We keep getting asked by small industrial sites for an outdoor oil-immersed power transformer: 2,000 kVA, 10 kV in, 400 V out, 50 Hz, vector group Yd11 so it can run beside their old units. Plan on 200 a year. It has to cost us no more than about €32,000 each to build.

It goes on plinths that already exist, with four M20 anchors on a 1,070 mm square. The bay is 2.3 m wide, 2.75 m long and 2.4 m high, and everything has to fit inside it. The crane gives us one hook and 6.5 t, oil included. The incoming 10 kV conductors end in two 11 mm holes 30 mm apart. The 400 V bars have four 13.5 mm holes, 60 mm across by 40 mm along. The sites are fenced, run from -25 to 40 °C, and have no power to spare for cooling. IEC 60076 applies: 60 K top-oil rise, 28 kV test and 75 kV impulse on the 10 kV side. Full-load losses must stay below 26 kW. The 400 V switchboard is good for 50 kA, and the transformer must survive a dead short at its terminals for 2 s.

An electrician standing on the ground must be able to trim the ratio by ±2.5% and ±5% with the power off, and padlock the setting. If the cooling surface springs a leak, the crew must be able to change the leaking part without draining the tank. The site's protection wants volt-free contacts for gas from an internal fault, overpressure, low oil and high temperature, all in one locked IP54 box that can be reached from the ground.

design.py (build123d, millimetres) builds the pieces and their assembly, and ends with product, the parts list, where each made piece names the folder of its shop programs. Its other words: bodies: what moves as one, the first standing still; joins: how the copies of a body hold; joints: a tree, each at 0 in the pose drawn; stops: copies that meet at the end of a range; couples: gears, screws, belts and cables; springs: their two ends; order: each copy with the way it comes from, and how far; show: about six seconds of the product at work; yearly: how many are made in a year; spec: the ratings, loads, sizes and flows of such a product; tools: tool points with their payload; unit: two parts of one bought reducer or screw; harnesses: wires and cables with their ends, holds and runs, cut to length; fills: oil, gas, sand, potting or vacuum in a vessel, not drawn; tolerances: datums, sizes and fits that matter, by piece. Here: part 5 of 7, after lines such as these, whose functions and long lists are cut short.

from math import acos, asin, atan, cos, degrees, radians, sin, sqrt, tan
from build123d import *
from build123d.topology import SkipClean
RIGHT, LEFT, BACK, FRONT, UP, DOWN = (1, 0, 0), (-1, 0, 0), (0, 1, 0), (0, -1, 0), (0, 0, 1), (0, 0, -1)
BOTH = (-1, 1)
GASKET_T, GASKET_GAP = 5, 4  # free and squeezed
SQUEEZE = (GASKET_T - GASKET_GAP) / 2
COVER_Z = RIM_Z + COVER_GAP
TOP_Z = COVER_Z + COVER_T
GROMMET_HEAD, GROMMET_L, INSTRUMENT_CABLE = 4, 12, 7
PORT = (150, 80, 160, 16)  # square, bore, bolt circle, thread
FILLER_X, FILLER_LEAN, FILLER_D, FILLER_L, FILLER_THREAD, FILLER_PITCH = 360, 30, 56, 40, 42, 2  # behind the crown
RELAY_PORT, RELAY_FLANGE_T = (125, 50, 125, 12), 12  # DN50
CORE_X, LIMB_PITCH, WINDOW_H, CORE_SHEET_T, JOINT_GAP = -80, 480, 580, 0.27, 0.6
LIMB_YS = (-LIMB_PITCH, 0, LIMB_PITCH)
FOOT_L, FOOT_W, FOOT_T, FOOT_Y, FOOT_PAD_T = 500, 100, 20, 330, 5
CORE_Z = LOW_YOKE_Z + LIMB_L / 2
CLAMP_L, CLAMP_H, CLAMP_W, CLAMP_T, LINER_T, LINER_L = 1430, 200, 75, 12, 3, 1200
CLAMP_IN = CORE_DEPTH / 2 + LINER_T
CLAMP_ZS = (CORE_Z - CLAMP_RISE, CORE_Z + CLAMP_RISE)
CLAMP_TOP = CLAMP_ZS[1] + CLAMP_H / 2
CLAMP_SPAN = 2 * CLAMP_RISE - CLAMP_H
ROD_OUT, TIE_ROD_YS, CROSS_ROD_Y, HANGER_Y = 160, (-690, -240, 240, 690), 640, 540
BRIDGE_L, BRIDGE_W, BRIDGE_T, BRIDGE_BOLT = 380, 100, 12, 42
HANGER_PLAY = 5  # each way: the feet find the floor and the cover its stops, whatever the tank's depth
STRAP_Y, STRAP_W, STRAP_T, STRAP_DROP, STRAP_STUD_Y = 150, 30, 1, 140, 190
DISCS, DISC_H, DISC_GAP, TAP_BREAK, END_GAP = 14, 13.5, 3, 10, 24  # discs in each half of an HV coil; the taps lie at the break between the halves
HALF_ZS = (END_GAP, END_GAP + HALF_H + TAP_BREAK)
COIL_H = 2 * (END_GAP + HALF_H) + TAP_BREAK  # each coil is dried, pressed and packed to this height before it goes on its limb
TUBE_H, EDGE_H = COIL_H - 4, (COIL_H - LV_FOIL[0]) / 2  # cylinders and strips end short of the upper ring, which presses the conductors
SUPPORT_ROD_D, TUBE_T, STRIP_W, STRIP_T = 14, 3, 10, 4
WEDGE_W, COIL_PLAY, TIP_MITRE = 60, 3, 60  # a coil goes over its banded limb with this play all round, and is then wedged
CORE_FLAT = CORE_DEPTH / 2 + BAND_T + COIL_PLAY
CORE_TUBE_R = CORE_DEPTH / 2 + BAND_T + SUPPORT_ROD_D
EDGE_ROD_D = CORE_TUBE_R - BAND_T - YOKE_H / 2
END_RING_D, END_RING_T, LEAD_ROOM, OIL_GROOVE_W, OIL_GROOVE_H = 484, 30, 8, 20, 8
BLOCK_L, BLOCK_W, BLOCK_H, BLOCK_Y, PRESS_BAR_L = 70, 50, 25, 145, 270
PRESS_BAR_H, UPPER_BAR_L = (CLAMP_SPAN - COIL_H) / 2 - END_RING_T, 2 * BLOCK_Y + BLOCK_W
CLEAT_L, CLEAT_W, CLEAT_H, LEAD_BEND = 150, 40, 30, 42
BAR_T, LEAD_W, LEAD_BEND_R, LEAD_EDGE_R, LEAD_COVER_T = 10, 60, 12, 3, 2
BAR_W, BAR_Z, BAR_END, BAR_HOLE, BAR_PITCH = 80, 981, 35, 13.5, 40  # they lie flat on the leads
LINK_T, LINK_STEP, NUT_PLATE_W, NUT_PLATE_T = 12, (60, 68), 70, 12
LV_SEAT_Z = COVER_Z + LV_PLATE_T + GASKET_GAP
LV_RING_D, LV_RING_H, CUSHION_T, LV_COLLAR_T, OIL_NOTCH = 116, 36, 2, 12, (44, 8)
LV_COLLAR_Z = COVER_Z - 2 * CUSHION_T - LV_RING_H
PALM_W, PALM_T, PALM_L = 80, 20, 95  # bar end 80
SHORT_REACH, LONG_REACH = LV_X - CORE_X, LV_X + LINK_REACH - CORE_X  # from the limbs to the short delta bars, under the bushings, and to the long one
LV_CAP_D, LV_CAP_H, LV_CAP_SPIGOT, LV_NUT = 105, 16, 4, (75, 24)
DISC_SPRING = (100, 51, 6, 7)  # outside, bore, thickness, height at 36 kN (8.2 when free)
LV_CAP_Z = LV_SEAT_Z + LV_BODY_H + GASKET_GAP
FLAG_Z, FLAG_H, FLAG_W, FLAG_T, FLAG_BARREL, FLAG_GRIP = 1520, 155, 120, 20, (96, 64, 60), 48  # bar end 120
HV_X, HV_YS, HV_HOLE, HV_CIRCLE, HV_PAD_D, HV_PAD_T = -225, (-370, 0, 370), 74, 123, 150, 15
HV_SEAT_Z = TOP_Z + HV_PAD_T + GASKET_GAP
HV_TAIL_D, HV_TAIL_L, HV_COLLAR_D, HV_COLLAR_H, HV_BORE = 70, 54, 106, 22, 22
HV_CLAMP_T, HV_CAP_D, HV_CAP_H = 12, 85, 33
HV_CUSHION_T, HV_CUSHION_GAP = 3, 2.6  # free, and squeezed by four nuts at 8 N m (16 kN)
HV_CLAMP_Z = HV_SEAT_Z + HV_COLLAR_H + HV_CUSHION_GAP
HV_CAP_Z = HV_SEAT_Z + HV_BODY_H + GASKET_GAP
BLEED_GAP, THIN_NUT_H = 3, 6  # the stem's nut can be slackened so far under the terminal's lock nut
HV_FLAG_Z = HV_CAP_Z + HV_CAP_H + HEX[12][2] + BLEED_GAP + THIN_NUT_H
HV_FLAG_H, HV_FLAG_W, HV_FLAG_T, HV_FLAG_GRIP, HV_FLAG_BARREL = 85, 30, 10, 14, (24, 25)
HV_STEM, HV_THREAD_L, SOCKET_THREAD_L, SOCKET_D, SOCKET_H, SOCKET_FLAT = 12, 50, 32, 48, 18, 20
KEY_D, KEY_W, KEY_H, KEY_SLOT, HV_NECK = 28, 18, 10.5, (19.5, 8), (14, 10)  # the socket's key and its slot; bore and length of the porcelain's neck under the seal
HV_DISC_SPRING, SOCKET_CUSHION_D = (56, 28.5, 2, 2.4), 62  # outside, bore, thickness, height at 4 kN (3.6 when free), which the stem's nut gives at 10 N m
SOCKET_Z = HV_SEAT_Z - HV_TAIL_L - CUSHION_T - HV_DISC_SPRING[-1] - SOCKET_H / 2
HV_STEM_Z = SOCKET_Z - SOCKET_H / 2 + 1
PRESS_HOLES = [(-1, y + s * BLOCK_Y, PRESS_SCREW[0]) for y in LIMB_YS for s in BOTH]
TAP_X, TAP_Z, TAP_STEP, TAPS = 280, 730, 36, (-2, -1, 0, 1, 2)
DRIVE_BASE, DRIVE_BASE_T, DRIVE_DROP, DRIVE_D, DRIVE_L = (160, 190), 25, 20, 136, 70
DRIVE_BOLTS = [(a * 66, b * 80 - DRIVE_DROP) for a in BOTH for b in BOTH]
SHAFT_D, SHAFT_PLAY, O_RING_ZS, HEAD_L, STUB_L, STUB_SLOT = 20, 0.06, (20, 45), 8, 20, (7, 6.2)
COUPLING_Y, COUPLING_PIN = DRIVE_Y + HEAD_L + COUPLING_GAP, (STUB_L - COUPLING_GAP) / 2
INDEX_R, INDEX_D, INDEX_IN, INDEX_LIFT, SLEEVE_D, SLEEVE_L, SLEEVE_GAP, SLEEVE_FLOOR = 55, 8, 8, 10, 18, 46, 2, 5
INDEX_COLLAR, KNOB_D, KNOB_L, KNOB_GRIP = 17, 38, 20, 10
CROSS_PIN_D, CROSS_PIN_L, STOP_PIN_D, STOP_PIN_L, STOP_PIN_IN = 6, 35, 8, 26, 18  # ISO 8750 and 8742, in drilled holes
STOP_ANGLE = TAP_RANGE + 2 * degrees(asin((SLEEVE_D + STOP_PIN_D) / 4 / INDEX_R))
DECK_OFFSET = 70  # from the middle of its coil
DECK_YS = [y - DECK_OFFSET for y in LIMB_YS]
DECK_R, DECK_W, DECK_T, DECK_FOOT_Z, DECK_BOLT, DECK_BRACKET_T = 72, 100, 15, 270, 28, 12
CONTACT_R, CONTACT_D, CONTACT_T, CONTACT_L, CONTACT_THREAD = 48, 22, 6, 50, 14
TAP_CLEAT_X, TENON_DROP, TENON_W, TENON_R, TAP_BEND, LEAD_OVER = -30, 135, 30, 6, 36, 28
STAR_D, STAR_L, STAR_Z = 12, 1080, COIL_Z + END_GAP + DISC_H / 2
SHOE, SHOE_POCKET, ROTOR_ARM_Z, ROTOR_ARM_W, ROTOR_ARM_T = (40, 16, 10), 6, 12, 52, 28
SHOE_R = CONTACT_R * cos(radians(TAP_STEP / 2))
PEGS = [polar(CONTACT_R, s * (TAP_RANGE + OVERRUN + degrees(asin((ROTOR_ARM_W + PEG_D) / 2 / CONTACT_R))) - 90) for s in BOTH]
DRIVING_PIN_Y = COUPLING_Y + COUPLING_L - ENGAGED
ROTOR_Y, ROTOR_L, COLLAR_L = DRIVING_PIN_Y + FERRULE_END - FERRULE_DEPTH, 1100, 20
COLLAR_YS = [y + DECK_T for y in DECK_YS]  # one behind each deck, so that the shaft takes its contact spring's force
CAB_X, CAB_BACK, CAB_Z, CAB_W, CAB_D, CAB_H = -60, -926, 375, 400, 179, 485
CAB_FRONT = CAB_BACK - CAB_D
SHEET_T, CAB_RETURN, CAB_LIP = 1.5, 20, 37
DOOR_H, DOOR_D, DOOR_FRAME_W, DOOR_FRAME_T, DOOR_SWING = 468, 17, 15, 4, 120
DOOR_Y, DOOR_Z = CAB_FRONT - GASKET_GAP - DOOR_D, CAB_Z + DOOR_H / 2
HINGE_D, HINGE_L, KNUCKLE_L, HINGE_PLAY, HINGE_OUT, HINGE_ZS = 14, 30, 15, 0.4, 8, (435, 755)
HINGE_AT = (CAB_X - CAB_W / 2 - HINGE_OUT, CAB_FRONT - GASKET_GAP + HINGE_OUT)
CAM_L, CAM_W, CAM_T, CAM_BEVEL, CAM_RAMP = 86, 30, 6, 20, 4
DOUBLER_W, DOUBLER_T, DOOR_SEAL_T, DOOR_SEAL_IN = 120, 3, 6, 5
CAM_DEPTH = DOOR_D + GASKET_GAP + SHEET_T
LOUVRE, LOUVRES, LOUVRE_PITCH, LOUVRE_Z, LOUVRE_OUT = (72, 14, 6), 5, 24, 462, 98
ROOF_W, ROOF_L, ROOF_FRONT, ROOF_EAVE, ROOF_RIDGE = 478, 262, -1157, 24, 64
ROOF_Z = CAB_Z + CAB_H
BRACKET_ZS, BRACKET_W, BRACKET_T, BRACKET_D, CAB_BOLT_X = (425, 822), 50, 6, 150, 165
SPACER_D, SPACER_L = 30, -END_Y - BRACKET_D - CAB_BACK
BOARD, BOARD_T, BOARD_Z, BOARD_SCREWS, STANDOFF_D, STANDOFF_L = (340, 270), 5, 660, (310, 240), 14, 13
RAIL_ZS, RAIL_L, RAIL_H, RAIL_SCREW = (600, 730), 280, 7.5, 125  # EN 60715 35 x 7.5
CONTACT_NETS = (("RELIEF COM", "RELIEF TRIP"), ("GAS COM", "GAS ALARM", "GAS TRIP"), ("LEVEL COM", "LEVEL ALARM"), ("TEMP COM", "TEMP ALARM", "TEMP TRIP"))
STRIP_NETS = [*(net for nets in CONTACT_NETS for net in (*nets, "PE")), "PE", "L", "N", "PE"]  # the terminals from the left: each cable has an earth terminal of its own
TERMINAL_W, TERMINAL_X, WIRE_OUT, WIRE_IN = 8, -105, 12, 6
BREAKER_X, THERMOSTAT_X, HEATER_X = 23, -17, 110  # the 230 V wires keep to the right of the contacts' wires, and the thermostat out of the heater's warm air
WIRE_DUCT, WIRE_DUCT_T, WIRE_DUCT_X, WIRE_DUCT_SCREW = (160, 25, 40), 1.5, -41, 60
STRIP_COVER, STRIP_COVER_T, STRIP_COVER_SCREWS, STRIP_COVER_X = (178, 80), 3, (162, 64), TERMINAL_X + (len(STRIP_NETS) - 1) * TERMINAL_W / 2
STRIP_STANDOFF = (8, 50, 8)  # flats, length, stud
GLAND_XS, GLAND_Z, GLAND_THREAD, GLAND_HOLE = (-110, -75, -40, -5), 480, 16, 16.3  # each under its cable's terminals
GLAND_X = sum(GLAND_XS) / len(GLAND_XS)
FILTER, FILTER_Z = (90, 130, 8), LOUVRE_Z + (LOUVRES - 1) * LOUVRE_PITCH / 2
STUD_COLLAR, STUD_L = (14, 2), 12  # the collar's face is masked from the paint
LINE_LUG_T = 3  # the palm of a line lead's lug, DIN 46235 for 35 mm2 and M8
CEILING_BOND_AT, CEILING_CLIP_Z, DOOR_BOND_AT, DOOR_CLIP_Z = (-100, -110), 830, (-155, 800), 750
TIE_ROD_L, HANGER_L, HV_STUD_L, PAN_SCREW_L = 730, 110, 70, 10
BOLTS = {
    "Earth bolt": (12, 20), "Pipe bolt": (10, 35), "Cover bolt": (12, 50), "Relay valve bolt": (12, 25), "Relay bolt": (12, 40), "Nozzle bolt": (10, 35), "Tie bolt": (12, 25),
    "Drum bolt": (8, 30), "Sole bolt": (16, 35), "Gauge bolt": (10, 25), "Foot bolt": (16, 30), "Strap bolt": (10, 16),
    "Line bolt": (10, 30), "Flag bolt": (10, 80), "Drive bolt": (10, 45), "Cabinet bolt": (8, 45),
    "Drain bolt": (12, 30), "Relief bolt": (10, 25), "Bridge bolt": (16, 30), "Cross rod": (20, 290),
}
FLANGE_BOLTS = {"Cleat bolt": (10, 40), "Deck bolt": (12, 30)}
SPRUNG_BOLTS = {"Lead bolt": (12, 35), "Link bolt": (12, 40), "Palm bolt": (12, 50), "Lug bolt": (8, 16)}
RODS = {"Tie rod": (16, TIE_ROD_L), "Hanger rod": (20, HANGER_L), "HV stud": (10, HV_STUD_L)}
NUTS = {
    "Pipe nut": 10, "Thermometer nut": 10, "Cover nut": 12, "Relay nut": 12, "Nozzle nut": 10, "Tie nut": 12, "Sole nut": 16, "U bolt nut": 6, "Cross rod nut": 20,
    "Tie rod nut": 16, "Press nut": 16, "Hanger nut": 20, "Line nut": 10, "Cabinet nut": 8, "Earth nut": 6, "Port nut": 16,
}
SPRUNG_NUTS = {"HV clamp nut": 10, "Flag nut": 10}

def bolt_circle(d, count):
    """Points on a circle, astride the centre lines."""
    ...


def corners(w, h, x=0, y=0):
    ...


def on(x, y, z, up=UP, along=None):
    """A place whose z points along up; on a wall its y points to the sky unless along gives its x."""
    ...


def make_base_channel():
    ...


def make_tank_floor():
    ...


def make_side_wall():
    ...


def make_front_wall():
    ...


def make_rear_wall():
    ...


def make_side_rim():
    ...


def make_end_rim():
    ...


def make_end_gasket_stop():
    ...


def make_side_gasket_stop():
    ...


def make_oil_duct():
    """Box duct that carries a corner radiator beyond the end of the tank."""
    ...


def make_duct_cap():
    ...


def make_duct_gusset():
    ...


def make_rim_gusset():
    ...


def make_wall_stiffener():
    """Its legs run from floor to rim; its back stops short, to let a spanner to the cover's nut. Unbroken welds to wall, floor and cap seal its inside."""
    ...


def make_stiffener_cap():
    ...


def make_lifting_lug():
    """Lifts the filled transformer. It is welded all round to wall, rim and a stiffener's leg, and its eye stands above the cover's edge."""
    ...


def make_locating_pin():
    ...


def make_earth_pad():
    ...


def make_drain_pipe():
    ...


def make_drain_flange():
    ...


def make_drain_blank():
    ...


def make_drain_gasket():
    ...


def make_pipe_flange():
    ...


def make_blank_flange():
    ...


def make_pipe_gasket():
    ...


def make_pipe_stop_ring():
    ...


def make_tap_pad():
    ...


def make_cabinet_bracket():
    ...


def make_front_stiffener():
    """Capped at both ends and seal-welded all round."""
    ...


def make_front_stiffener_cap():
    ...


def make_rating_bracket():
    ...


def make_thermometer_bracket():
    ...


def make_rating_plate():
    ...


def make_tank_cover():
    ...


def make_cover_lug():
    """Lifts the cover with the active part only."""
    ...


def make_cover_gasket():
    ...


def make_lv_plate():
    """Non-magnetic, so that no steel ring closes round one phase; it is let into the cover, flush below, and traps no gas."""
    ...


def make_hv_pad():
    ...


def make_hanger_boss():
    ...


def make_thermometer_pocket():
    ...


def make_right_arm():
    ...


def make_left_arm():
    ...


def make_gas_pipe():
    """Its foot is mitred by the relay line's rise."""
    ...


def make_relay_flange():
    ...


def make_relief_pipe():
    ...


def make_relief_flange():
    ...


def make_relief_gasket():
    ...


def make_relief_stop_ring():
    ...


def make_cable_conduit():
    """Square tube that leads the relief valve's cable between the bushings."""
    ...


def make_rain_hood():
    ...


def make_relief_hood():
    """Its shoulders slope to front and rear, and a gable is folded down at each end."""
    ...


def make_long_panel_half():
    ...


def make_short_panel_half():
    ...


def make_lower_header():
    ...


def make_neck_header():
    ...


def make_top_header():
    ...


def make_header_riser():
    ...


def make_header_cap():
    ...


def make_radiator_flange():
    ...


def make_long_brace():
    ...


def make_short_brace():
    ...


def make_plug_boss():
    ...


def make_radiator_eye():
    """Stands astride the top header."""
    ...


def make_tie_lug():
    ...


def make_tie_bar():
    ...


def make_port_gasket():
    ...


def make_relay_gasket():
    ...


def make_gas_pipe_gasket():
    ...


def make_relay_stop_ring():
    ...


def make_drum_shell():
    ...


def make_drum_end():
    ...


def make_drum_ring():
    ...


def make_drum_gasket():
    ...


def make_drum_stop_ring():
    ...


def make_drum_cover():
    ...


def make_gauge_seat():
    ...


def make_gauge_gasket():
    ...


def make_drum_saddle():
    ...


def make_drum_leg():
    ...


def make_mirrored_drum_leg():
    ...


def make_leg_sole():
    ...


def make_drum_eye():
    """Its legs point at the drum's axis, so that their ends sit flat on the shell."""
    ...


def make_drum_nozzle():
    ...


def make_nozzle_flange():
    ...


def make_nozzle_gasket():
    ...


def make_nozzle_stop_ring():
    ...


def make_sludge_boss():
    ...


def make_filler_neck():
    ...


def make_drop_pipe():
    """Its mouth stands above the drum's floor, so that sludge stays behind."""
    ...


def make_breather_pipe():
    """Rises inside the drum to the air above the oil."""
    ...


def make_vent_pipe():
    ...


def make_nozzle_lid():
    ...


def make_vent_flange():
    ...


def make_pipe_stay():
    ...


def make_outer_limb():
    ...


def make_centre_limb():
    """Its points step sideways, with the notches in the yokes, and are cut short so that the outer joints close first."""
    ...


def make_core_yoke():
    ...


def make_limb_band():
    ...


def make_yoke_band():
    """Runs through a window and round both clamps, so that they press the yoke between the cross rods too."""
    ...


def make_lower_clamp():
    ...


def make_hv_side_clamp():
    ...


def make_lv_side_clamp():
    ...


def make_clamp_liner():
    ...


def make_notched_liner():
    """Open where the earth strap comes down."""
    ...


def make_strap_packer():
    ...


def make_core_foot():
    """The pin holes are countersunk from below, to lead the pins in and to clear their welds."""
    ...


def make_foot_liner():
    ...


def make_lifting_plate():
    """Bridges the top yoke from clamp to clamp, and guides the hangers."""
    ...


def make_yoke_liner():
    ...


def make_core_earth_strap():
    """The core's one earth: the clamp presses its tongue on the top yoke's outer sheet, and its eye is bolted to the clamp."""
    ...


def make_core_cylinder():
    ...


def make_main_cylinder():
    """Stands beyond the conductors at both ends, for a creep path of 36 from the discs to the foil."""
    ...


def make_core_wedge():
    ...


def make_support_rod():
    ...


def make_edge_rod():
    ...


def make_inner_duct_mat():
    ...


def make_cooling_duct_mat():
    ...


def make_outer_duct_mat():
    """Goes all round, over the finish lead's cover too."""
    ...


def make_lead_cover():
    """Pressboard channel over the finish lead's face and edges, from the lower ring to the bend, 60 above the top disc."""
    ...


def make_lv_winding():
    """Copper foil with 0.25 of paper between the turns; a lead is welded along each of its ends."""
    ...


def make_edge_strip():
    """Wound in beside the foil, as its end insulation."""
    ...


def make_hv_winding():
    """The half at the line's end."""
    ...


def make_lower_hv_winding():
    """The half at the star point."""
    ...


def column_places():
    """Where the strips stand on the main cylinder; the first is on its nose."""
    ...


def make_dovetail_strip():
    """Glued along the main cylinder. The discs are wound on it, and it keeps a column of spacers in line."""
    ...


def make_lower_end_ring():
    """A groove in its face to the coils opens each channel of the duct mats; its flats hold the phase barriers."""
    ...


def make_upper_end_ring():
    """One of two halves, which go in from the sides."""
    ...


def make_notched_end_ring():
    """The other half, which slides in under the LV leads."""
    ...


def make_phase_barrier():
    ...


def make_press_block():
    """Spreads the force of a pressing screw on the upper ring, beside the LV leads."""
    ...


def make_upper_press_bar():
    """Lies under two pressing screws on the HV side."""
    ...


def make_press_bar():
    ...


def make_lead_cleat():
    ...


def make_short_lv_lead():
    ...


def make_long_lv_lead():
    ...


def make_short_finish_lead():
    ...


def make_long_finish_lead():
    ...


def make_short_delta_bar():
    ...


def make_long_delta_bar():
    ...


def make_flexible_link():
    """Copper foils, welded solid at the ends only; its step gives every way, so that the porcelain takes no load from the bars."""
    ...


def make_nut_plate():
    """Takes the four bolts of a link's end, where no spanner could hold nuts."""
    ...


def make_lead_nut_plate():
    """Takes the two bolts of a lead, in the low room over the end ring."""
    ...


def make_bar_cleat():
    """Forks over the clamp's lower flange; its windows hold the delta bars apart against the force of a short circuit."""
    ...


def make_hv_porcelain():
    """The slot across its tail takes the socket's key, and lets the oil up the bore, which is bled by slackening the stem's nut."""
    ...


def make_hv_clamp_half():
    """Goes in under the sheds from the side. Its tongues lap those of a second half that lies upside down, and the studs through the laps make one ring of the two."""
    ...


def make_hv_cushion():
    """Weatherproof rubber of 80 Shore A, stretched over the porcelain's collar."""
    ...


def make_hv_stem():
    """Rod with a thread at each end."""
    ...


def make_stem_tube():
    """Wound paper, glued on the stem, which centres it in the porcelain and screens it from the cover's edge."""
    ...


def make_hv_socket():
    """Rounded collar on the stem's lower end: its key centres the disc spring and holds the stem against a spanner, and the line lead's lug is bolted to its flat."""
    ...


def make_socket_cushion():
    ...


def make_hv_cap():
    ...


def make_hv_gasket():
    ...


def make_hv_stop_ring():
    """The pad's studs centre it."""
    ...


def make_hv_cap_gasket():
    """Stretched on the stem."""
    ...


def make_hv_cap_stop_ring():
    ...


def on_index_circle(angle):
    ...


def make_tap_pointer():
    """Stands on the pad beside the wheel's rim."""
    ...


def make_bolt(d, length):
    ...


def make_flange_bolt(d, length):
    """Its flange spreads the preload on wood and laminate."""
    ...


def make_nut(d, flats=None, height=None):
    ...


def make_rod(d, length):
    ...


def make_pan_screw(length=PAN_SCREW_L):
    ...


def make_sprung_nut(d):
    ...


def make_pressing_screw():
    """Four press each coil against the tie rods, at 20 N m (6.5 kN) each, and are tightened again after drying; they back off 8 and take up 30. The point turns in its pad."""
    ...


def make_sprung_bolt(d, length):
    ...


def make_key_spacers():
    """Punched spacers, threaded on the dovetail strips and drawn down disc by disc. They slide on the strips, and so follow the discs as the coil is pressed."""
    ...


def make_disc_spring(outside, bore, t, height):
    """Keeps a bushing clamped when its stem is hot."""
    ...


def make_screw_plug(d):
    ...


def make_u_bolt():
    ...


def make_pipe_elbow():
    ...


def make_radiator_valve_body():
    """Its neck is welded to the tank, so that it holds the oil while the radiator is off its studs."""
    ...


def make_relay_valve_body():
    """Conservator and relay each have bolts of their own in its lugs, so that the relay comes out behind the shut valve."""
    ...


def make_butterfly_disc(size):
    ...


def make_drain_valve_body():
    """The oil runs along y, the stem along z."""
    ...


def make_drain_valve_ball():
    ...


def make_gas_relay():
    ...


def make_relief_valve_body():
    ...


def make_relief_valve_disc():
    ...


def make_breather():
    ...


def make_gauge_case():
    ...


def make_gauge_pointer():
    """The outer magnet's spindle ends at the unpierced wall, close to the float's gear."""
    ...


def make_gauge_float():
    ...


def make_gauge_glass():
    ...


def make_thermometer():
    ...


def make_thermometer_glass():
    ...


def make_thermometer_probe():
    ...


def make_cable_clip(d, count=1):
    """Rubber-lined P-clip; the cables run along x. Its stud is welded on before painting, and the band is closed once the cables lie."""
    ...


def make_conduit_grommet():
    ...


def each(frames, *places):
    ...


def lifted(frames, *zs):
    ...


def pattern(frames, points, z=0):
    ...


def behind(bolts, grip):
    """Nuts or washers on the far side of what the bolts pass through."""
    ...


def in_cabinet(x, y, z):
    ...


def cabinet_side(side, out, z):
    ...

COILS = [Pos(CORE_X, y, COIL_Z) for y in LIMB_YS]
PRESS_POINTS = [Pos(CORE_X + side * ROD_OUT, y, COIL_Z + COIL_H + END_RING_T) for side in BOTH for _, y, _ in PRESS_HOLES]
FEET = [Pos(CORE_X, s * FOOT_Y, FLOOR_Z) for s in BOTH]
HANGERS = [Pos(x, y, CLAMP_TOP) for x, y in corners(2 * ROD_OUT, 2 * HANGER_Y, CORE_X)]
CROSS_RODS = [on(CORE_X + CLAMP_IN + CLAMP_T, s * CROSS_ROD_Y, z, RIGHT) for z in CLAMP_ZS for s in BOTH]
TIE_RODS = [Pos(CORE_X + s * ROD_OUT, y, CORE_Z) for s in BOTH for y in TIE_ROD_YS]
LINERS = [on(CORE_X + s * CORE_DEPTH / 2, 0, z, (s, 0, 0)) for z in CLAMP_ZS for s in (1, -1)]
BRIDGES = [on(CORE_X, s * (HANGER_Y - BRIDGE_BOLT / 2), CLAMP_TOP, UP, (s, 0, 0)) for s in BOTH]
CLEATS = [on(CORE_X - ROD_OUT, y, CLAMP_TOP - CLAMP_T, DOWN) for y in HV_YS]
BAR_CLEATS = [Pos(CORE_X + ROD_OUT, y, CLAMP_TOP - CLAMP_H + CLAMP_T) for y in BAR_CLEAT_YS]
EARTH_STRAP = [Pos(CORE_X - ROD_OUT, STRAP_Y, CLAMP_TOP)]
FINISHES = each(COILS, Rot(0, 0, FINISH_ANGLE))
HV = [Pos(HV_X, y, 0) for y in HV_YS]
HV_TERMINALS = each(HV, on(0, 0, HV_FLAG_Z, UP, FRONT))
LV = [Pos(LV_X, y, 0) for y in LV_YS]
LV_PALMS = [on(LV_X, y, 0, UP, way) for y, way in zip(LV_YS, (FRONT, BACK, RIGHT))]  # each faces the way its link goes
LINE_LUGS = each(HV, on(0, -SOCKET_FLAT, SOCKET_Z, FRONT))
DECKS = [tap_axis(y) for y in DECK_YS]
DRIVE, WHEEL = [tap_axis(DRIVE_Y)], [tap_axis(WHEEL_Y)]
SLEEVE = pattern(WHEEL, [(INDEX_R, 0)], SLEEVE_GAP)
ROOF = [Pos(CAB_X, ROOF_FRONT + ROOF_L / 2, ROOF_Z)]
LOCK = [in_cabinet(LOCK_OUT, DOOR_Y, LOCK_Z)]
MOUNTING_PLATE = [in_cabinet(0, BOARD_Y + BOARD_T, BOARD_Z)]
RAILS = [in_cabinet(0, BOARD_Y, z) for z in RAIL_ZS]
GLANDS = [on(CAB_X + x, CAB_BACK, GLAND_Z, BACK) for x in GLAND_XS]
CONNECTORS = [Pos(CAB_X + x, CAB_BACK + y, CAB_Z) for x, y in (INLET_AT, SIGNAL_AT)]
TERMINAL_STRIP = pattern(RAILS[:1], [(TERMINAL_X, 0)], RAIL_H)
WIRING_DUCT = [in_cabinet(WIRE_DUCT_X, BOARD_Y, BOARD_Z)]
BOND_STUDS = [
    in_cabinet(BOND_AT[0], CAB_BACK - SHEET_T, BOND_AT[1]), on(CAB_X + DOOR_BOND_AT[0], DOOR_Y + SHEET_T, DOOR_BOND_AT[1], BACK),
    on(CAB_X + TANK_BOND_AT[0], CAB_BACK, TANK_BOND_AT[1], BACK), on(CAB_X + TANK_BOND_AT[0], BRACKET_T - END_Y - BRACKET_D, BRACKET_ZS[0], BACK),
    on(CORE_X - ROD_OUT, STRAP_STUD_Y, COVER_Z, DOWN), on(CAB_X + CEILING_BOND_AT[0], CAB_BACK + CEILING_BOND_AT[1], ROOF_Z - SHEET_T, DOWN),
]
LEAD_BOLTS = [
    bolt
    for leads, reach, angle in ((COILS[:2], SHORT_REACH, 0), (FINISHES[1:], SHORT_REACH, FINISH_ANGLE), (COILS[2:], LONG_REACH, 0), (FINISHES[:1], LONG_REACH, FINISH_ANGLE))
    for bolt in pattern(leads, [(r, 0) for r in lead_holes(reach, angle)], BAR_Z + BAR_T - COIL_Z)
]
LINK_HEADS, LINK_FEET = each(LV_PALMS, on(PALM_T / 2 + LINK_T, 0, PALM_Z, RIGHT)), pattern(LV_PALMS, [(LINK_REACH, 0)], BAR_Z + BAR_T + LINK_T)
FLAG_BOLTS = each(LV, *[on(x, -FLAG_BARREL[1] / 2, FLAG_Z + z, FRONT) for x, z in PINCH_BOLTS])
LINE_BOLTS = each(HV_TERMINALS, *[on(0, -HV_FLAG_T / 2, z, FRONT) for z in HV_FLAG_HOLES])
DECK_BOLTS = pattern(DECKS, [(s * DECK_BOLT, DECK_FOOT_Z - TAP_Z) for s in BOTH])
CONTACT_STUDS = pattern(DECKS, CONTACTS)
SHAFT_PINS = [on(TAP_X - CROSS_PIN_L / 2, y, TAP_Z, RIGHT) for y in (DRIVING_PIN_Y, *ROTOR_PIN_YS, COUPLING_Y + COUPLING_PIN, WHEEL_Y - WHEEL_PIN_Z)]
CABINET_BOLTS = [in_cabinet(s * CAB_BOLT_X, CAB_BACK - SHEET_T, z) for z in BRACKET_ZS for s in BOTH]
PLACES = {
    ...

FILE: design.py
    "Lower clamp": [on(CORE_X + s * CLAMP_IN, 0, CLAMP_ZS[0], (0, -s, 0), DOWN) for s in BOTH],
    "HV side clamp": [on(CORE_X - CLAMP_IN, 0, CLAMP_ZS[1], FRONT, UP)],
    "LV side clamp": [on(CORE_X + CLAMP_IN, 0, CLAMP_ZS[1], BACK, UP)],
    "Clamp liner": LINERS[:-1],
    "Notched liner": LINERS[-1:],
    "Strap packer": [on(CORE_X - CLAMP_IN, STRAP_Y, CLAMP_TOP, RIGHT)],
    "Core foot": FEET,
    "Foot liner": lifted(FEET, FOOT_T),
    "Foot bolt": pattern(FEET, [(s * ROD_OUT, 0) for s in BOTH], FOOT_T + CLAMP_T),
    "Cross rod": CROSS_RODS,
    "Cross rod nut": behind(CROSS_RODS, 2 * (CLAMP_IN + CLAMP_T)),
    "Tie rod": lifted(TIE_RODS, TIE_ROD_L / 2),
    "Tie rod nut": each(TIE_RODS, *[on(0, 0, s * (CLAMP_SPAN / 2 + CLAMP_T), (0, 0, s)) for s in BOTH]),
    "Lifting plate": BRIDGES,
    "Bridge bolt": pattern(BRIDGES, [(s * ROD_OUT, -BRIDGE_BOLT / 2) for s in BOTH], BRIDGE_T),
    "Yoke liner": lifted(BRIDGES, -FOOT_PAD_T),
    "Hanger rod": lifted(HANGERS, COVER_Z - 5 - CLAMP_TOP),
    "Hanger nut": behind(HANGERS, CLAMP_T + HANGER_PLAY),  # they take the active part when the cover is lifted
    "Core earth strap": EARTH_STRAP,
    "Strap bolt": lifted(EARTH_STRAP, STRAP_T),
    # windings
    "Core cylinder": COILS,
    "Core wedge": pattern(COILS, [(CORE_FLAT - COIL_PLAY / 2, 0)]),
    "Support rod": each(COILS, on(SUPPORT_ROD_D / 2 - CORE_TUBE_R, 0, 0, UP, LEFT)),
    "Edge rod": each(COILS, *[on(0, s * (CORE_TUBE_R - EDGE_ROD_D / 2), 0, UP, (0, s, 0)) for s in BOTH]),
    "Inner duct mat": COILS,
    "Cooling duct mat": COILS,
    "Outer duct mat": COILS,
    "LV winding": lifted(COILS, EDGE_H),
    "Edge strip": lifted(COILS, 0, COIL_H - EDGE_H),
    "Main cylinder": COILS,
    "Dovetail strip": each(COILS, *column_places()),
    "Key spacers": COILS,
    "HV winding": lifted(COILS, HALF_ZS[1]),
    "Lower HV winding": lifted(COILS, HALF_ZS[1] - TAP_BREAK),
    "Lower end ring": lifted(COILS, -END_RING_T),
    "Upper end ring": each(COILS, on(0, 0, COIL_H + END_RING_T, DOWN, LEFT)),
    "Notched end ring": each(COILS, on(0, 0, COIL_H + END_RING_T, DOWN)),
    "Phase barrier": [on(CORE_X, s * LIMB_PITCH / 2, CORE_Z, FRONT) for s in BOTH],
    "Press bar": pattern(COILS, [(s * ROD_OUT, 0) for s in BOTH], -END_RING_T - PRESS_BAR_H),
    "Upper press bar": pattern(COILS, [(-ROD_OUT, 0)], COIL_H + END_RING_T),
    "Press block": PRESS_POINTS[len(PRESS_HOLES) :],
    "Pressing screw": lifted(PRESS_POINTS, BLOCK_H),
    "Press nut": lifted(PRESS_POINTS, PRESS_BAR_H + CLAMP_T),
    "Lead cleat": CLEATS,
    "Bar cleat": each(BAR_CLEATS, on(0, 0, 0, FRONT)),
    "Cleat bolt": lifted(CLEATS + BAR_CLEATS, CLEAT_H),
    "Short LV lead": COILS[:2],
    "Long LV lead": COILS[2:],
    "Short finish lead": FINISHES[1:],
    "Long finish lead": FINISHES[:1],
    "Lead cover": FINISHES,
    "Short delta bar": [Pos(CORE_X + SHORT_REACH, y, BAR_Z) for y in LIMB_YS[:2]],
    "Long delta bar": [Pos(CORE_X + LONG_REACH, LIMB_YS[2], BAR_Z)],
    "Flexible link": lifted(LV_PALMS, BAR_Z + BAR_T),
    "Lead bolt": LEAD_BOLTS,
    "Link bolt": pattern(LINK_FEET, corners(BAR_PITCH, BAR_PITCH)),
    "Palm bolt": pattern(LINK_HEADS, corners(BAR_PITCH, BAR_PITCH)),
    "Nut plate": behind(LINK_FEET, LINK_T + BAR_T) + behind(LINK_HEADS, LINK_T + PALM_T),
    "Lead nut plate": pattern(LEAD_BOLTS[::2], [(BAR_PITCH / 2, 0)], -2 * BAR_T - NUT_PLATE_T),

    # bushings
    "HV porcelain": lifted(HV, HV_SEAT_Z),
    "HV gasket": lifted(HV, HV_SEAT_Z - GASKET_GAP - SQUEEZE),
    "HV stop ring": lifted(HV, HV_SEAT_Z - GASKET_GAP),
    "HV cushion": lifted(HV, HV_CLAMP_Z - (HV_CUSHION_GAP + HV_CUSHION_T) / 2),
    "HV clamp half": each(HV, *[on(0, 0, HV_CLAMP_Z + HV_CLAMP_T / 2, (0, 0, -s), (s, s, 0)) for s in BOTH]),
    "HV stud": pattern(HV, bolt_circle(HV_CIRCLE, 4), TOP_Z + 2 + HV_STUD_L),
    "HV clamp nut": pattern(HV, bolt_circle(HV_CIRCLE, 4), HV_CLAMP_Z + HV_CLAMP_T),
    "HV stem": lifted(HV, HV_STEM_Z),
    "Stem tube": lifted(HV, SOCKET_Z + SOCKET_H / 2 + KEY_H),
    "HV socket": lifted(HV, SOCKET_Z),
    "Lug bolt": lifted(LINE_LUGS, LINE_LUG_T),
    "HV spring washer": each(HV, on(0, 0, HV_SEAT_Z - HV_TAIL_L - CUSHION_T, DOWN)),
    "Socket cushion": lifted(HV, HV_SEAT_Z - HV_TAIL_L - CUSHION_T),
    "HV cap gasket": lifted(HV, HV_CAP_Z - GASKET_GAP - SQUEEZE),
    "HV cap stop ring": lifted(HV, HV_CAP_Z - GASKET_GAP),
    "HV cap": lifted(HV, HV_CAP_Z),
    "HV stem nut": lifted(HV, HV_CAP_Z + HV_CAP_H),
    "HV lock nut": lifted(HV, HV_FLAG_Z - THIN_NUT_H),
    "HV terminal": HV_TERMINALS,
    "Line bolt": LINE_BOLTS,
    "Line nut": behind(LINE_BOLTS, HV_FLAG_T),
    "LV porcelain": lifted(LV, LV_SEAT_Z),
    "LV gasket": lifted(LV, LV_SEAT_Z - GASKET_GAP - SQUEEZE),
    "LV stop ring": lifted(LV, LV_SEAT_Z - GASKET_GAP),
    "LV inner porcelain": lifted(LV, LV_COLLAR_Z + CUSHION_T),
    "LV cushion": lifted(LV, COVER_Z - CUSHION_T),
    "Collar cushion": lifted(LV, LV_COLLAR_Z),
    "LV stem": lifted(LV_PALMS, LV_COLLAR_Z),
    "LV cap gasket": lifted(LV, LV_CAP_Z - GASKET_GAP - SQUEEZE),
    "LV cap stop ring": lifted(LV, LV_CAP_Z - GASKET_GAP),
    "LV cap": lifted(LV, LV_CAP_Z),
    "LV spring washer": lifted(LV, LV_CAP_Z + LV_CAP_H),
    "LV stem nut": lifted(LV, LV_CAP_Z + LV_CAP_H + DISC_SPRING[-1]),
    "LV flag": lifted(LV, FLAG_Z),
    "Flag bolt": FLAG_BOLTS,
    "Flag nut": behind(FLAG_BOLTS, FLAG_BARREL[1]),
    # tap changer
    "Deck bracket": pattern(DECKS, [(0, DECK_FOOT_Z - TAP_Z)], -DECK_T - DECK_BRACKET_T),
    "Tap deck": DECKS,
    "Deck bolt": DECK_BOLTS,
    "Contact stud": CONTACT_STUDS,
    "Contact nut": behind(CONTACT_STUDS, DECK_T),
    "Tap cleat": [on(TAP_X + TAP_CLEAT_X, y, TAP_Z, RIGHT) for y in DECK_YS],
    "Stop peg": pattern(DECKS[:1], PEGS, -DECK_T),
    "Star rod": [on(TAP_X, -(DECK_OFFSET + STAR_L) / 2, STAR_Z, BACK)],
    "Contact shoe": pattern(DECKS, [(0, -SHOE_R)], CONTACT_T),
    "Contact spring": pattern(DECKS, [(0, -SHOE_R)], CONTACT_T + SHOE[2]),
    "Rotor arm": lifted(DECKS, ROTOR_ARM_Z),
    "Rotor shaft": [on(TAP_X, ROTOR_Y, TAP_Z, BACK)],
    "Rotor nose": [on(TAP_X, DRIVING_PIN_Y, TAP_Z, BACK)],
    "Thrust collar": [on(TAP_X, y, TAP_Z, BACK) for y in COLLAR_YS],
    "Driving pin": SHAFT_PINS[:1],
    "Cross pin": SHAFT_PINS[1:],
    "Drive housing": DRIVE,
    "Drive gasket": lifted(DRIVE, -GASKET_GAP - SQUEEZE),
    "Drive stop frame": lifted(DRIVE, -GASKET_GAP),
    "Drive bolt": pattern(DRIVE, DRIVE_BOLTS, DRIVE_BASE_T),
    "Drive shaft": DRIVE,
    "Coupling sleeve": [on(TAP_X, COUPLING_Y, TAP_Z, BACK)],
    "Shaft O ring": lifted(DRIVE, *O_RING_ZS),
    "Stop pin": pattern(DRIVE, [on_index_circle(s * STOP_ANGLE) for s in BOTH], DRIVE_L - STOP_PIN_IN),
    "Tap handwheel": WHEEL,
    "Index sleeve": SLEEVE,
    "Index pin": SLEEVE,
    "Index spring": lifted(SLEEVE, INDEX_COLLAR),
    "Index knob": lifted(SLEEVE, SLEEVE_L),
    # cabinet
    "Cabinet shell": [Pos(CAB_X, CAB_BACK, CAB_Z)],
    "Cabinet floor": [Pos(CAB_X, CAB_BACK, CAB_Z)],
    "Cabinet ceiling": [on(CAB_X, CAB_BACK, ROOF_Z, DOWN, LEFT)],
    "Roof soffit": ROOF,
    "Cabinet roof": lifted(ROOF, SHEET_T),
    "Roof gable": each(ROOF, *[on(0, s * (ROOF_L / 2 - SHEET_T), SHEET_T, (0, s, 0)) for s in BOTH]),
    "Cabinet spacer": behind(CABINET_BOLTS, SHEET_T),
    "Cabinet bolt": CABINET_BOLTS,
    "Cabinet nut": behind(CABINET_BOLTS, SHEET_T + SPACER_L + BRACKET_T),
    "Cabinet door": [in_cabinet(0, DOOR_Y, DOOR_Z)],
    "Door frame": [in_cabinet(0, DOOR_Y + DOOR_D, DOOR_Z)],
    "Door seal": [in_cabinet(0, CAB_FRONT + SQUEEZE, DOOR_Z)],
    "Hinge pin half": [Pos(*HINGE_AT, z) for z in HINGE_ZS],
    "Hinge socket half": [Pos(*HINGE_AT, z) for z in HINGE_ZS],
    "Hinge pin": [Pos(*HINGE_AT, z - KNUCKLE_L) for z in HINGE_ZS],
    "Lock housing": LOCK,
    "Lock handle": LOCK,
    "Lock doubler": behind(LOCK, SHEET_T),
    "Lock nut": behind(LOCK, SHEET_T + DOUBLER_T),
    "Lock cam": behind(LOCK, CAM_DEPTH),
    "Cam screw": behind(LOCK, CAM_DEPTH + CAM_T),
    "Plate standoff": pattern(MOUNTING_PLATE, corners(*BOARD_SCREWS), -STANDOFF_L),
    "Mounting plate": MOUNTING_PLATE,
    "Plate screw": pattern(MOUNTING_PLATE, corners(*BOARD_SCREWS), BOARD_T),
    "DIN rail": RAILS,
    "Rail screw": pattern(RAILS, [(s * RAIL_SCREW, 0) for s in BOTH], 1),
    "Wiring duct": WIRING_DUCT,
    "Duct screw": pattern(WIRING_DUCT, [(s * WIRE_DUCT_SCREW, 0) for s in BOTH], WIRE_DUCT_T),
    "Duct lid": lifted(WIRING_DUCT, WIRE_DUCT[2]),
    "Strip standoff": pattern(RAILS[:1], corners(*STRIP_COVER_SCREWS, STRIP_COVER_X)),
    "Strip cover": pattern(RAILS[:1], [(STRIP_COVER_X, 0)], STRIP_STANDOFF[1]),
    "Strip screw": pattern(RAILS[:1], corners(*STRIP_COVER_SCREWS, STRIP_COVER_X), STRIP_STANDOFF[1] + STRIP_COVER_T),
    "Terminal block": TERMINAL_STRIP,
    "Earth terminal": TERMINAL_STRIP,
    "End stop": pattern(TERMINAL_STRIP, [(k * TERMINAL_W, 0) for k in (-1, len(STRIP_NETS))]),
    "Cabinet heater": pattern(RAILS[:1], [(HEATER_X, 0)], RAIL_H),
    "Heater breaker": pattern(RAILS[1:], [(BREAKER_X, 0)], RAIL_H),
    "Thermostat": pattern(RAILS[1:], [(THERMOSTAT_X, 0)], RAIL_H),
    "Cable gland": GLANDS,
    "Gland plate": [in_cabinet(GLAND_X, CAB_BACK - SHEET_T, GLAND_Z)],
    "Mains inlet": CONNECTORS[:1],
    "Signal connector": CONNECTORS[1:],
    "Connector nut": lifted(CONNECTORS, SHEET_T),
    "Louvre filter": [cabinet_side(s, LOUVRE_OUT, FILTER_Z) for s in BOTH],
    "Cable clip": [on(CAB_X + CEILING_BOND_AT[0], CAB_FRONT + SHEET_T, CEILING_CLIP_Z, BACK, UP), on(CAB_X + DOOR_BOND_AT[0], DOOR_Y + SHEET_T, DOOR_CLIP_Z, BACK, UP)],
    "Earth stud": BOND_STUDS,
    "Earth nut": lifted(BOND_STUDS, STUD_COLLAR[1]),
}


def copies(name, piece):
    return [place * piece for place in PLACES[name]]


if __name__ == "__main__":
    assembly = Compound(children=[
        *copies("Tank floor", make_tank_floor()),  # Tank floor
        *copies("Base channel", make_base_channel()),  # Base channel
        *copies("Side wall", make_side_wall()),  # Side wall
        *copies("Front wall", make_front_wall()),  # Front wall
        *copies("Rear wall", make_rear_wall()),  # Rear wall
        *copies("Side rim", make_side_rim()),  # Side rim
        *copies("End rim", make_end_rim()),  # End rim
        *copies("End gasket stop", make_end_gasket_stop()),  # End gasket stop
        *copies("Side gasket stop", make_side_gasket_stop()),  # Side gasket stop
        *copies("Oil duct", make_oil_duct()),  # Oil duct
        *copies("Duct cap", make_duct_cap()),  # Duct cap
        *copies("Duct gusset", make_duct_gusset()),  # Duct gusset
        *copies("Rim gusset", make_rim_gusset()),  # Rim gusset
        *copies("Wall stiffener", make_wall_stiffener()),  # Wall stiffener
        *copies("Stiffener cap", make_stiffener_cap()),  # Stiffener cap
        *copies("Lifting lug", make_lifting_lug()),  # Lifting lug
        *copies("Locating pin", make_locating_pin()),  # Locating pin
        *copies("Earth pad", make_earth_pad()),  # Earth pad
        *copies("Earth bolt", make_bolt(*BOLTS["Earth bolt"])),  # Earth bolt
        *copies("Drain pipe", make_drain_pipe()),  # Drain pipe
        *copies("Drain flange", make_drain_flange()),  # Drain flange
        *copies("Drain blank", make_drain_blank()),  # Drain blank
        *copies("Drain gasket", make_drain_gasket()),  # Drain gasket
        *copies("Pipe flange", make_pipe_flange()),  # Pipe flange
        *copies("Blank flange", make_blank_flange()),  # Blank flange
        *copies("Pipe gasket", make_pipe_gasket()),  # Pipe gasket
        *copies("Pipe stop ring", make_pipe_stop_ring()),  # Pipe stop ring
        *copies("Drain bolt", make_bolt(*BOLTS["Drain bolt"])),  # Drain bolt
        *copies("Pipe bolt", make_bolt(*BOLTS["Pipe bolt"])),  # Pipe bolt
        *copies("Pipe nut", make_nut(NUTS["Pipe nut"])),  # Pipe nut
        *copies("Drain valve body", make_drain_valve_body()),  # Drain valve body
        *copies("Drain valve ball", make_drain_valve_ball()),  # Drain valve ball
        *copies("Tap pad", make_tap_pad()),  # Tap pad
        *copies("Tap pointer", make_tap_pointer()),  # Tap pointer
        *copies("Cabinet bracket", make_cabinet_bracket()),  # Cabinet bracket
        *copies("Front stiffener", make_front_stiffener()),  # Front stiffener
        *copies("Front stiffener cap", make_front_stiffener_cap()),  # Front stiffener cap
        *copies("Wall clip", make_cable_clip(INSTRUMENT_CABLE, len(CONTACT_NETS))),  # Wall clip
        *copies("Edge clip", make_cable_clip(INSTRUMENT_CABLE, len(CONTACT_NETS) - 1)),  # Edge clip
        *copies("Single clip", make_cable_clip(INSTRUMENT_CABLE)),  # Single clip
        *copies("Rating bracket", make_rating_bracket()),  # Rating bracket
        *copies("Rating plate", make_rating_plate()),  # Rating plate
        *copies("Rating screw", make_pan_screw()),  # Rating screw
        *copies("Thermometer bracket", make_thermometer_bracket()),  # Thermometer bracket
        *copies("Thermometer", make_thermometer()),  # Thermometer
        *copies("Thermometer glass", make_thermometer_glass()),  # Thermometer glass
        *copies("Thermometer nut", make_nut(NUTS["Thermometer nut"])),  # Thermometer nut
        *copies("Tank cover", make_tank_cover()),  # Tank cover
        *copies("Cover lug", make_cover_lug()),  # Cover lug
        *copies("Cover gasket", make_cover_gasket()),  # Cover gasket
        *copies("Cover bolt", make_bolt(*BOLTS["Cover bolt"])),  # Cover bolt
        *copies("Cover nut", make_nut(NUTS["Cover nut"])),  # Cover nut
        *copies("LV plate", make_lv_plate()),  # LV plate
        *copies("HV pad", make_hv_pad()),  # HV pad
        *copies("Hanger boss", make_hanger_boss()),  # Hanger boss
        *copies("Thermometer pocket", make_thermometer_pocket()),  # Thermometer pocket
        *copies("Thermometer probe", make_thermometer_probe()),  # Thermometer probe
        *copies("Right arm", make_right_arm()),  # Right arm
        *copies("Left arm", make_left_arm()),  # Left arm
        *copies("Gas pipe", make_gas_pipe()),  # Gas pipe
        *copies("Pipe elbow", make_pipe_elbow()),  # Pipe elbow
        *copies("Relay flange", make_relay_flange()),  # Relay flange
        *copies("Relay gasket", make_relay_gasket()),  # Relay gasket
        *copies("Gas pipe gasket", make_gas_pipe_gasket()),  # Gas pipe gasket
        *copies("Relay stop ring", make_relay_stop_ring()),  # Relay stop ring
        *copies("Relay valve body", make_relay_valve_body()),  # Relay valve body
        *copies("Relay valve disc", make_butterfly_disc(RELAY_PORT)),  # Relay valve disc
        *copies("Gas relay", make_gas_relay()),  # Gas relay
        *copies("Relay valve bolt", make_bolt(*BOLTS["Relay valve bolt"])),  # Relay valve bolt
        *copies("Relay bolt", make_bolt(*BOLTS["Relay bolt"])),  # Relay bolt
        *copies("Relay nut", make_nut(NUTS["Relay nut"])),  # Relay nut
        *copies("Relief pipe", make_relief_pipe()),  # Relief pipe
        *copies("Relief flange", make_relief_flange()),  # Relief flange
        *copies("Relief gasket", make_relief_gasket()),  # Relief gasket
        *copies("Relief stop ring", make_relief_stop_ring()),  # Relief stop ring
        *copies("Relief bolt", make_bolt(*BOLTS["Relief bolt"])),  # Relief bolt
        *copies("Relief valve body", make_relief_valve_body()),  # Relief valve body
        *copies("Relief valve disc", make_relief_valve_disc()),  # Relief valve disc
        *copies("Cable conduit", make_cable_conduit()),  # Cable conduit
        *copies("Conduit grommet", make_conduit_grommet()),  # Conduit grommet
        *copies("Rain hood", make_rain_hood()),  # Rain hood
        *copies("Relief hood", make_relief_hood()),  # Relief hood
        *copies("Hood screw", make_pan_screw()),  # Hood screw
        *copies("Long panel half", make_long_panel_half()),  # Long panel half
        *copies("Short panel half", make_short_panel_half()),  # Short panel half
        *copies("Lower header", make_lower_header()),  # Lower header
        *copies("Neck header", make_neck_header()),  # Neck header
        *copies("Top header", make_top_header()),  # Top header
        *copies("Header riser", make_header_riser()),  # Header riser
        *copies("Header cap", make_header_cap()),  # Header cap
        *copies("Radiator flange", make_radiator_flange()),  # Radiator flange
        *copies("Long brace", make_long_brace()),  # Long brace
        *copies("Short brace", make_short_brace()),  # Short brace
        *copies("Plug boss", make_plug_boss()),  # Plug boss
        *copies("Screw plug", make_screw_plug(12)),  # Screw plug
        *copies("Radiator eye", make_radiator_eye()),  # Radiator eye
        *copies("Tie lug", make_tie_lug()),  # Tie lug
        *copies("Tie bar", make_tie_bar()),  # Tie bar
        *copies("Tie bolt", make_bolt(*BOLTS["Tie bolt"])),  # Tie bolt
        *copies("Tie nut", make_nut(NUTS["Tie nut"])),  # Tie nut
        *copies("Radiator valve body", make_radiator_valve_body()),  # Radiator valve body
        *copies("Radiator valve disc", make_butterfly_disc(PORT)),  # Radiator valve disc
        *copies("Port gasket", make_port_gasket()),  # Port gasket
        *copies("Port nut", make_nut(NUTS["Port nut"])),  # Port nut
        *copies("Drum shell", make_drum_shell()),  # Drum shell
        *copies("Drum end", make_drum_end()),  # Drum end
        *copies("Drum ring", make_drum_ring()),  # Drum ring
        *copies("Drum gasket", make_drum_gasket()),  # Drum gasket
        *copies("Drum stop ring", make_drum_stop_ring()),  # Drum stop ring
        *copies("Drum cover", make_drum_cover()),  # Drum cover
        *copies("Drum bolt", make_bolt(*BOLTS["Drum bolt"])),  # Drum bolt
        *copies("Drum saddle", make_drum_saddle()),  # Drum saddle
        *copies("Drum leg", make_drum_leg()),  # Drum leg
        *copies("Mirrored drum leg", make_mirrored_drum_leg()),  # Mirrored drum leg
        *copies("Leg sole", make_leg_sole()),  # Leg sole
        *copies("Sole bolt", make_bolt(*BOLTS["Sole bolt"])),  # Sole bolt
        *copies("Sole nut", make_nut(NUTS["Sole nut"])),  # Sole nut
        *copies("Drum eye", make_drum_eye()),  # Drum eye
        *copies("Drum nozzle", make_drum_nozzle()),  # Drum nozzle
        *copies("Nozzle flange", make_nozzle_flange()),  # Nozzle flange
        *copies("Nozzle gasket", make_nozzle_gasket()),  # Nozzle gasket
        *copies("Nozzle stop ring", make_nozzle_stop_ring()),  # Nozzle stop ring
        *copies("Nozzle bolt", make_bolt(*BOLTS["Nozzle bolt"])),  # Nozzle bolt
        *copies("Nozzle nut", make_nut(NUTS["Nozzle nut"])),  # Nozzle nut
        *copies("Nozzle lid", make_nozzle_lid()),  # Nozzle lid
        *copies("Vent pipe", make_vent_pipe()),  # Vent pipe
        *copies("Vent flange", make_vent_flange()),  # Vent flange
        *copies("Pipe stay", make_pipe_stay()),  # Pipe stay
        *copies("U bolt", make_u_bolt()),  # U bolt
        *copies("U bolt nut", make_nut(NUTS["U bolt nut"])),  # U bolt nut
        *copies("Drop pipe", make_drop_pipe()),  # Drop pipe
        *copies("Sludge boss", make_sludge_boss()),  # Sludge boss
        *copies("Filler neck", make_filler_neck()),  # Filler neck
        *copies("Filler plug", make_screw_plug(FILLER_THREAD)),  # Filler plug
        *copies("Breather pipe", make_breather_pipe()),  # Breather pipe
        *copies("Breather", make_breather()),  # Breather
        *copies("Gauge seat", make_gauge_seat()),  # Gauge seat
        *copies("Gauge gasket", make_gauge_gasket()),  # Gauge gasket
        *copies("Gauge case", make_gauge_case()),  # Gauge case
        *copies("Gauge pointer", make_gauge_pointer()),  # Gauge pointer
        *copies("Gauge float", make_gauge_float()),  # Gauge float
        *copies("Gauge glass", make_gauge_glass()),  # Gauge glass
        *copies("Gauge bolt", make_bolt(*BOLTS["Gauge bolt"])),  # Gauge bolt
        *copies("Core yoke", make_core_yoke()),  # Core yoke
        *copies("Outer limb", make_outer_limb()),  # Outer limb
        *copies("Centre limb", make_centre_limb()),  # Centre limb
        *copies("Limb band", make_limb_band()),  # Limb band
        *copies("Yoke band", make_yoke_band()),  # Yoke band
        *copies("Lower clamp", make_lower_clamp()),  # Lower clamp
        *copies("HV side clamp", make_hv_side_clamp()),  # HV side clamp
        *copies("LV side clamp", make_lv_side_clamp()),  # LV side clamp
        *copies("Clamp liner", make_clamp_liner()),  # Clamp liner
        *copies("Notched liner", make_notched_liner()),  # Notched liner
        *copies("Strap packer", make_strap_packer()),  # Strap packer
        *copies("Core foot", make_core_foot()),  # Core foot
        *copies("Foot liner", make_foot_liner()),  # Foot liner
        *copies("Foot bolt", make_bolt(*BOLTS["Foot bolt"])),  # Foot bolt
        *copies("Cross rod", make_bolt(*BOLTS["Cross rod"])),  # Cross rod
        *copies("Cross rod nut", make_nut(NUTS["Cross rod nut"])),  # Cross rod nut
        *copies("Tie rod", make_rod(*RODS["Tie rod"])),  # Tie rod
        *copies("Tie rod nut", make_nut(NUTS["Tie rod nut"])),  # Tie rod nut
        *copies("Lifting plate", make_lifting_plate()),  # Lifting plate
        *copies("Bridge bolt", make_bolt(*BOLTS["Bridge bolt"])),  # Bridge bolt
        *copies("Yoke liner", make_yoke_liner()),  # Yoke liner
        *copies("Hanger rod", make_rod(*RODS["Hanger rod"])),  # Hanger rod
        *copies("Hanger nut", make_nut(NUTS["Hanger nut"])),  # Hanger nut
        *copies("Core earth strap", make_core_earth_strap()),  # Core earth strap
        *copies("Strap bolt", make_bolt(*BOLTS["Strap bolt"])),  # Strap bolt
        *copies("Core cylinder", make_core_cylinder()),  # Core cylinder
        *copies("Core wedge", make_core_wedge()),  # Core wedge
        *copies("Support rod", make_support_rod()),  # Support rod
        *copies("Edge rod", make_edge_rod()),  # Edge rod
        *copies("Inner duct mat", make_inner_duct_mat()),  # Inner duct mat
        *copies("Cooling duct mat", make_cooling_duct_mat()),  # Cooling duct mat
        *copies("Outer duct mat", make_outer_duct_mat()),  # Outer duct mat
        *copies("LV winding", make_lv_winding()),  # LV winding
        *copies("Edge strip", make_edge_strip()),  # Edge strip
        *copies("Main cylinder", make_main_cylinder()),  # Main cylinder
        *copies("Dovetail strip", make_dovetail_strip()),  # Dovetail strip
        *copies("Key spacers", make_key_spacers()),  # Key spacers
        *copies("HV winding", make_hv_winding()),  # HV winding
        *copies("Lower HV winding", make_lower_hv_winding()),  # Lower HV winding

        *copies("Lower end ring", make_lower_end_ring()),  # Lower end ring
        *copies("Upper end ring", make_upper_end_ring()),  # Upper end ring
        *copies("Notched end ring", make_notched_end_ring()),  # Notched end ring
        *copies("Phase barrier", make_phase_barrier()),  # Phase barrier
        *copies("Press bar", make_press_bar()),  # Press bar
        *copies("Upper press bar", make_upper_press_bar()),  # Upper press bar
        *copies("Press block", make_press_block()),  # Press block
        *copies("Pressing screw", make_pressing_screw()),  # Pressing screw
        *copies("Press nut", make_nut(NUTS["Press nut"])),  # Press nut
        *copies("Lead cleat", make_lead_cleat()),  # Lead cleat
        *copies("Bar cleat", make_bar_cleat()),  # Bar cleat
        *copies("Cleat bolt", make_flange_bolt(*FLANGE_BOLTS["Cleat bolt"])),  # Cleat bolt
        *copies("Short LV lead", make_short_lv_lead()),  # Short LV lead
        *copies("Long LV lead", make_long_lv_lead()),  # Long LV lead
        *copies("Short finish lead", make_short_finish_lead()),  # Short finish lead
        *copies("Long finish lead", make_long_finish_lead()),  # Long finish lead
        *copies("Lead cover", make_lead_cover()),  # Lead cover
        *copies("Short delta bar", make_short_delta_bar()),  # Short delta bar
        *copies("Long delta bar", make_long_delta_bar()),  # Long delta bar
        *copies("Flexible link", make_flexible_link()),  # Flexible link
        *copies("Lead bolt", make_sprung_bolt(*SPRUNG_BOLTS["Lead bolt"])),  # Lead bolt
        *copies("Link bolt", make_sprung_bolt(*SPRUNG_BOLTS["Link bolt"])),  # Link bolt
        *copies("Palm bolt", make_sprung_bolt(*SPRUNG_BOLTS["Palm bolt"])),  # Palm bolt
        *copies("Nut plate", make_nut_plate()),  # Nut plate
        *copies("Lead nut plate", make_lead_nut_plate()),  # Lead nut plate
        *copies("HV porcelain", make_hv_porcelain()),  # HV porcelain
        *copies("HV gasket", make_hv_gasket()),  # HV gasket
        *copies("HV stop ring", make_hv_stop_ring()),  # HV stop ring
        *copies("HV cushion", make_hv_cushion()),  # HV cushion
        *copies("HV clamp half", make_hv_clamp_half()),  # HV clamp half
        *copies("HV stud", make_rod(*RODS["HV stud"])),  # HV stud
        *copies("HV clamp nut", make_sprung_nut(SPRUNG_NUTS["HV clamp nut"])),  # HV clamp nut
        *copies("HV stem", make_hv_stem()),  # HV stem
        *copies("Stem tube", make_stem_tube()),  # Stem tube
        *copies("HV socket", make_hv_socket()),  # HV socket
        *copies("Lug bolt", make_sprung_bolt(*SPRUNG_BOLTS["Lug bolt"])),  # Lug bolt
        *copies("HV spring washer", make_disc_spring(*HV_DISC_SPRING)),  # HV spring washer
        *copies("Socket cushion", make_socket_cushion()),  # Socket cushion
        *copies("HV cap gasket", make_hv_cap_gasket()),  # HV cap gasket
        *copies("HV cap stop ring", make_hv_cap_stop_ring()),  # HV cap stop ring
        *copies("HV cap", make_hv_cap()),  # HV cap
        *copies("HV stem nut", make_nut(HV_STEM)),  # HV stem nut
        *copies("HV lock nut", make_nut(HV_STEM, height=THIN_NUT_H)),  # HV lock nut
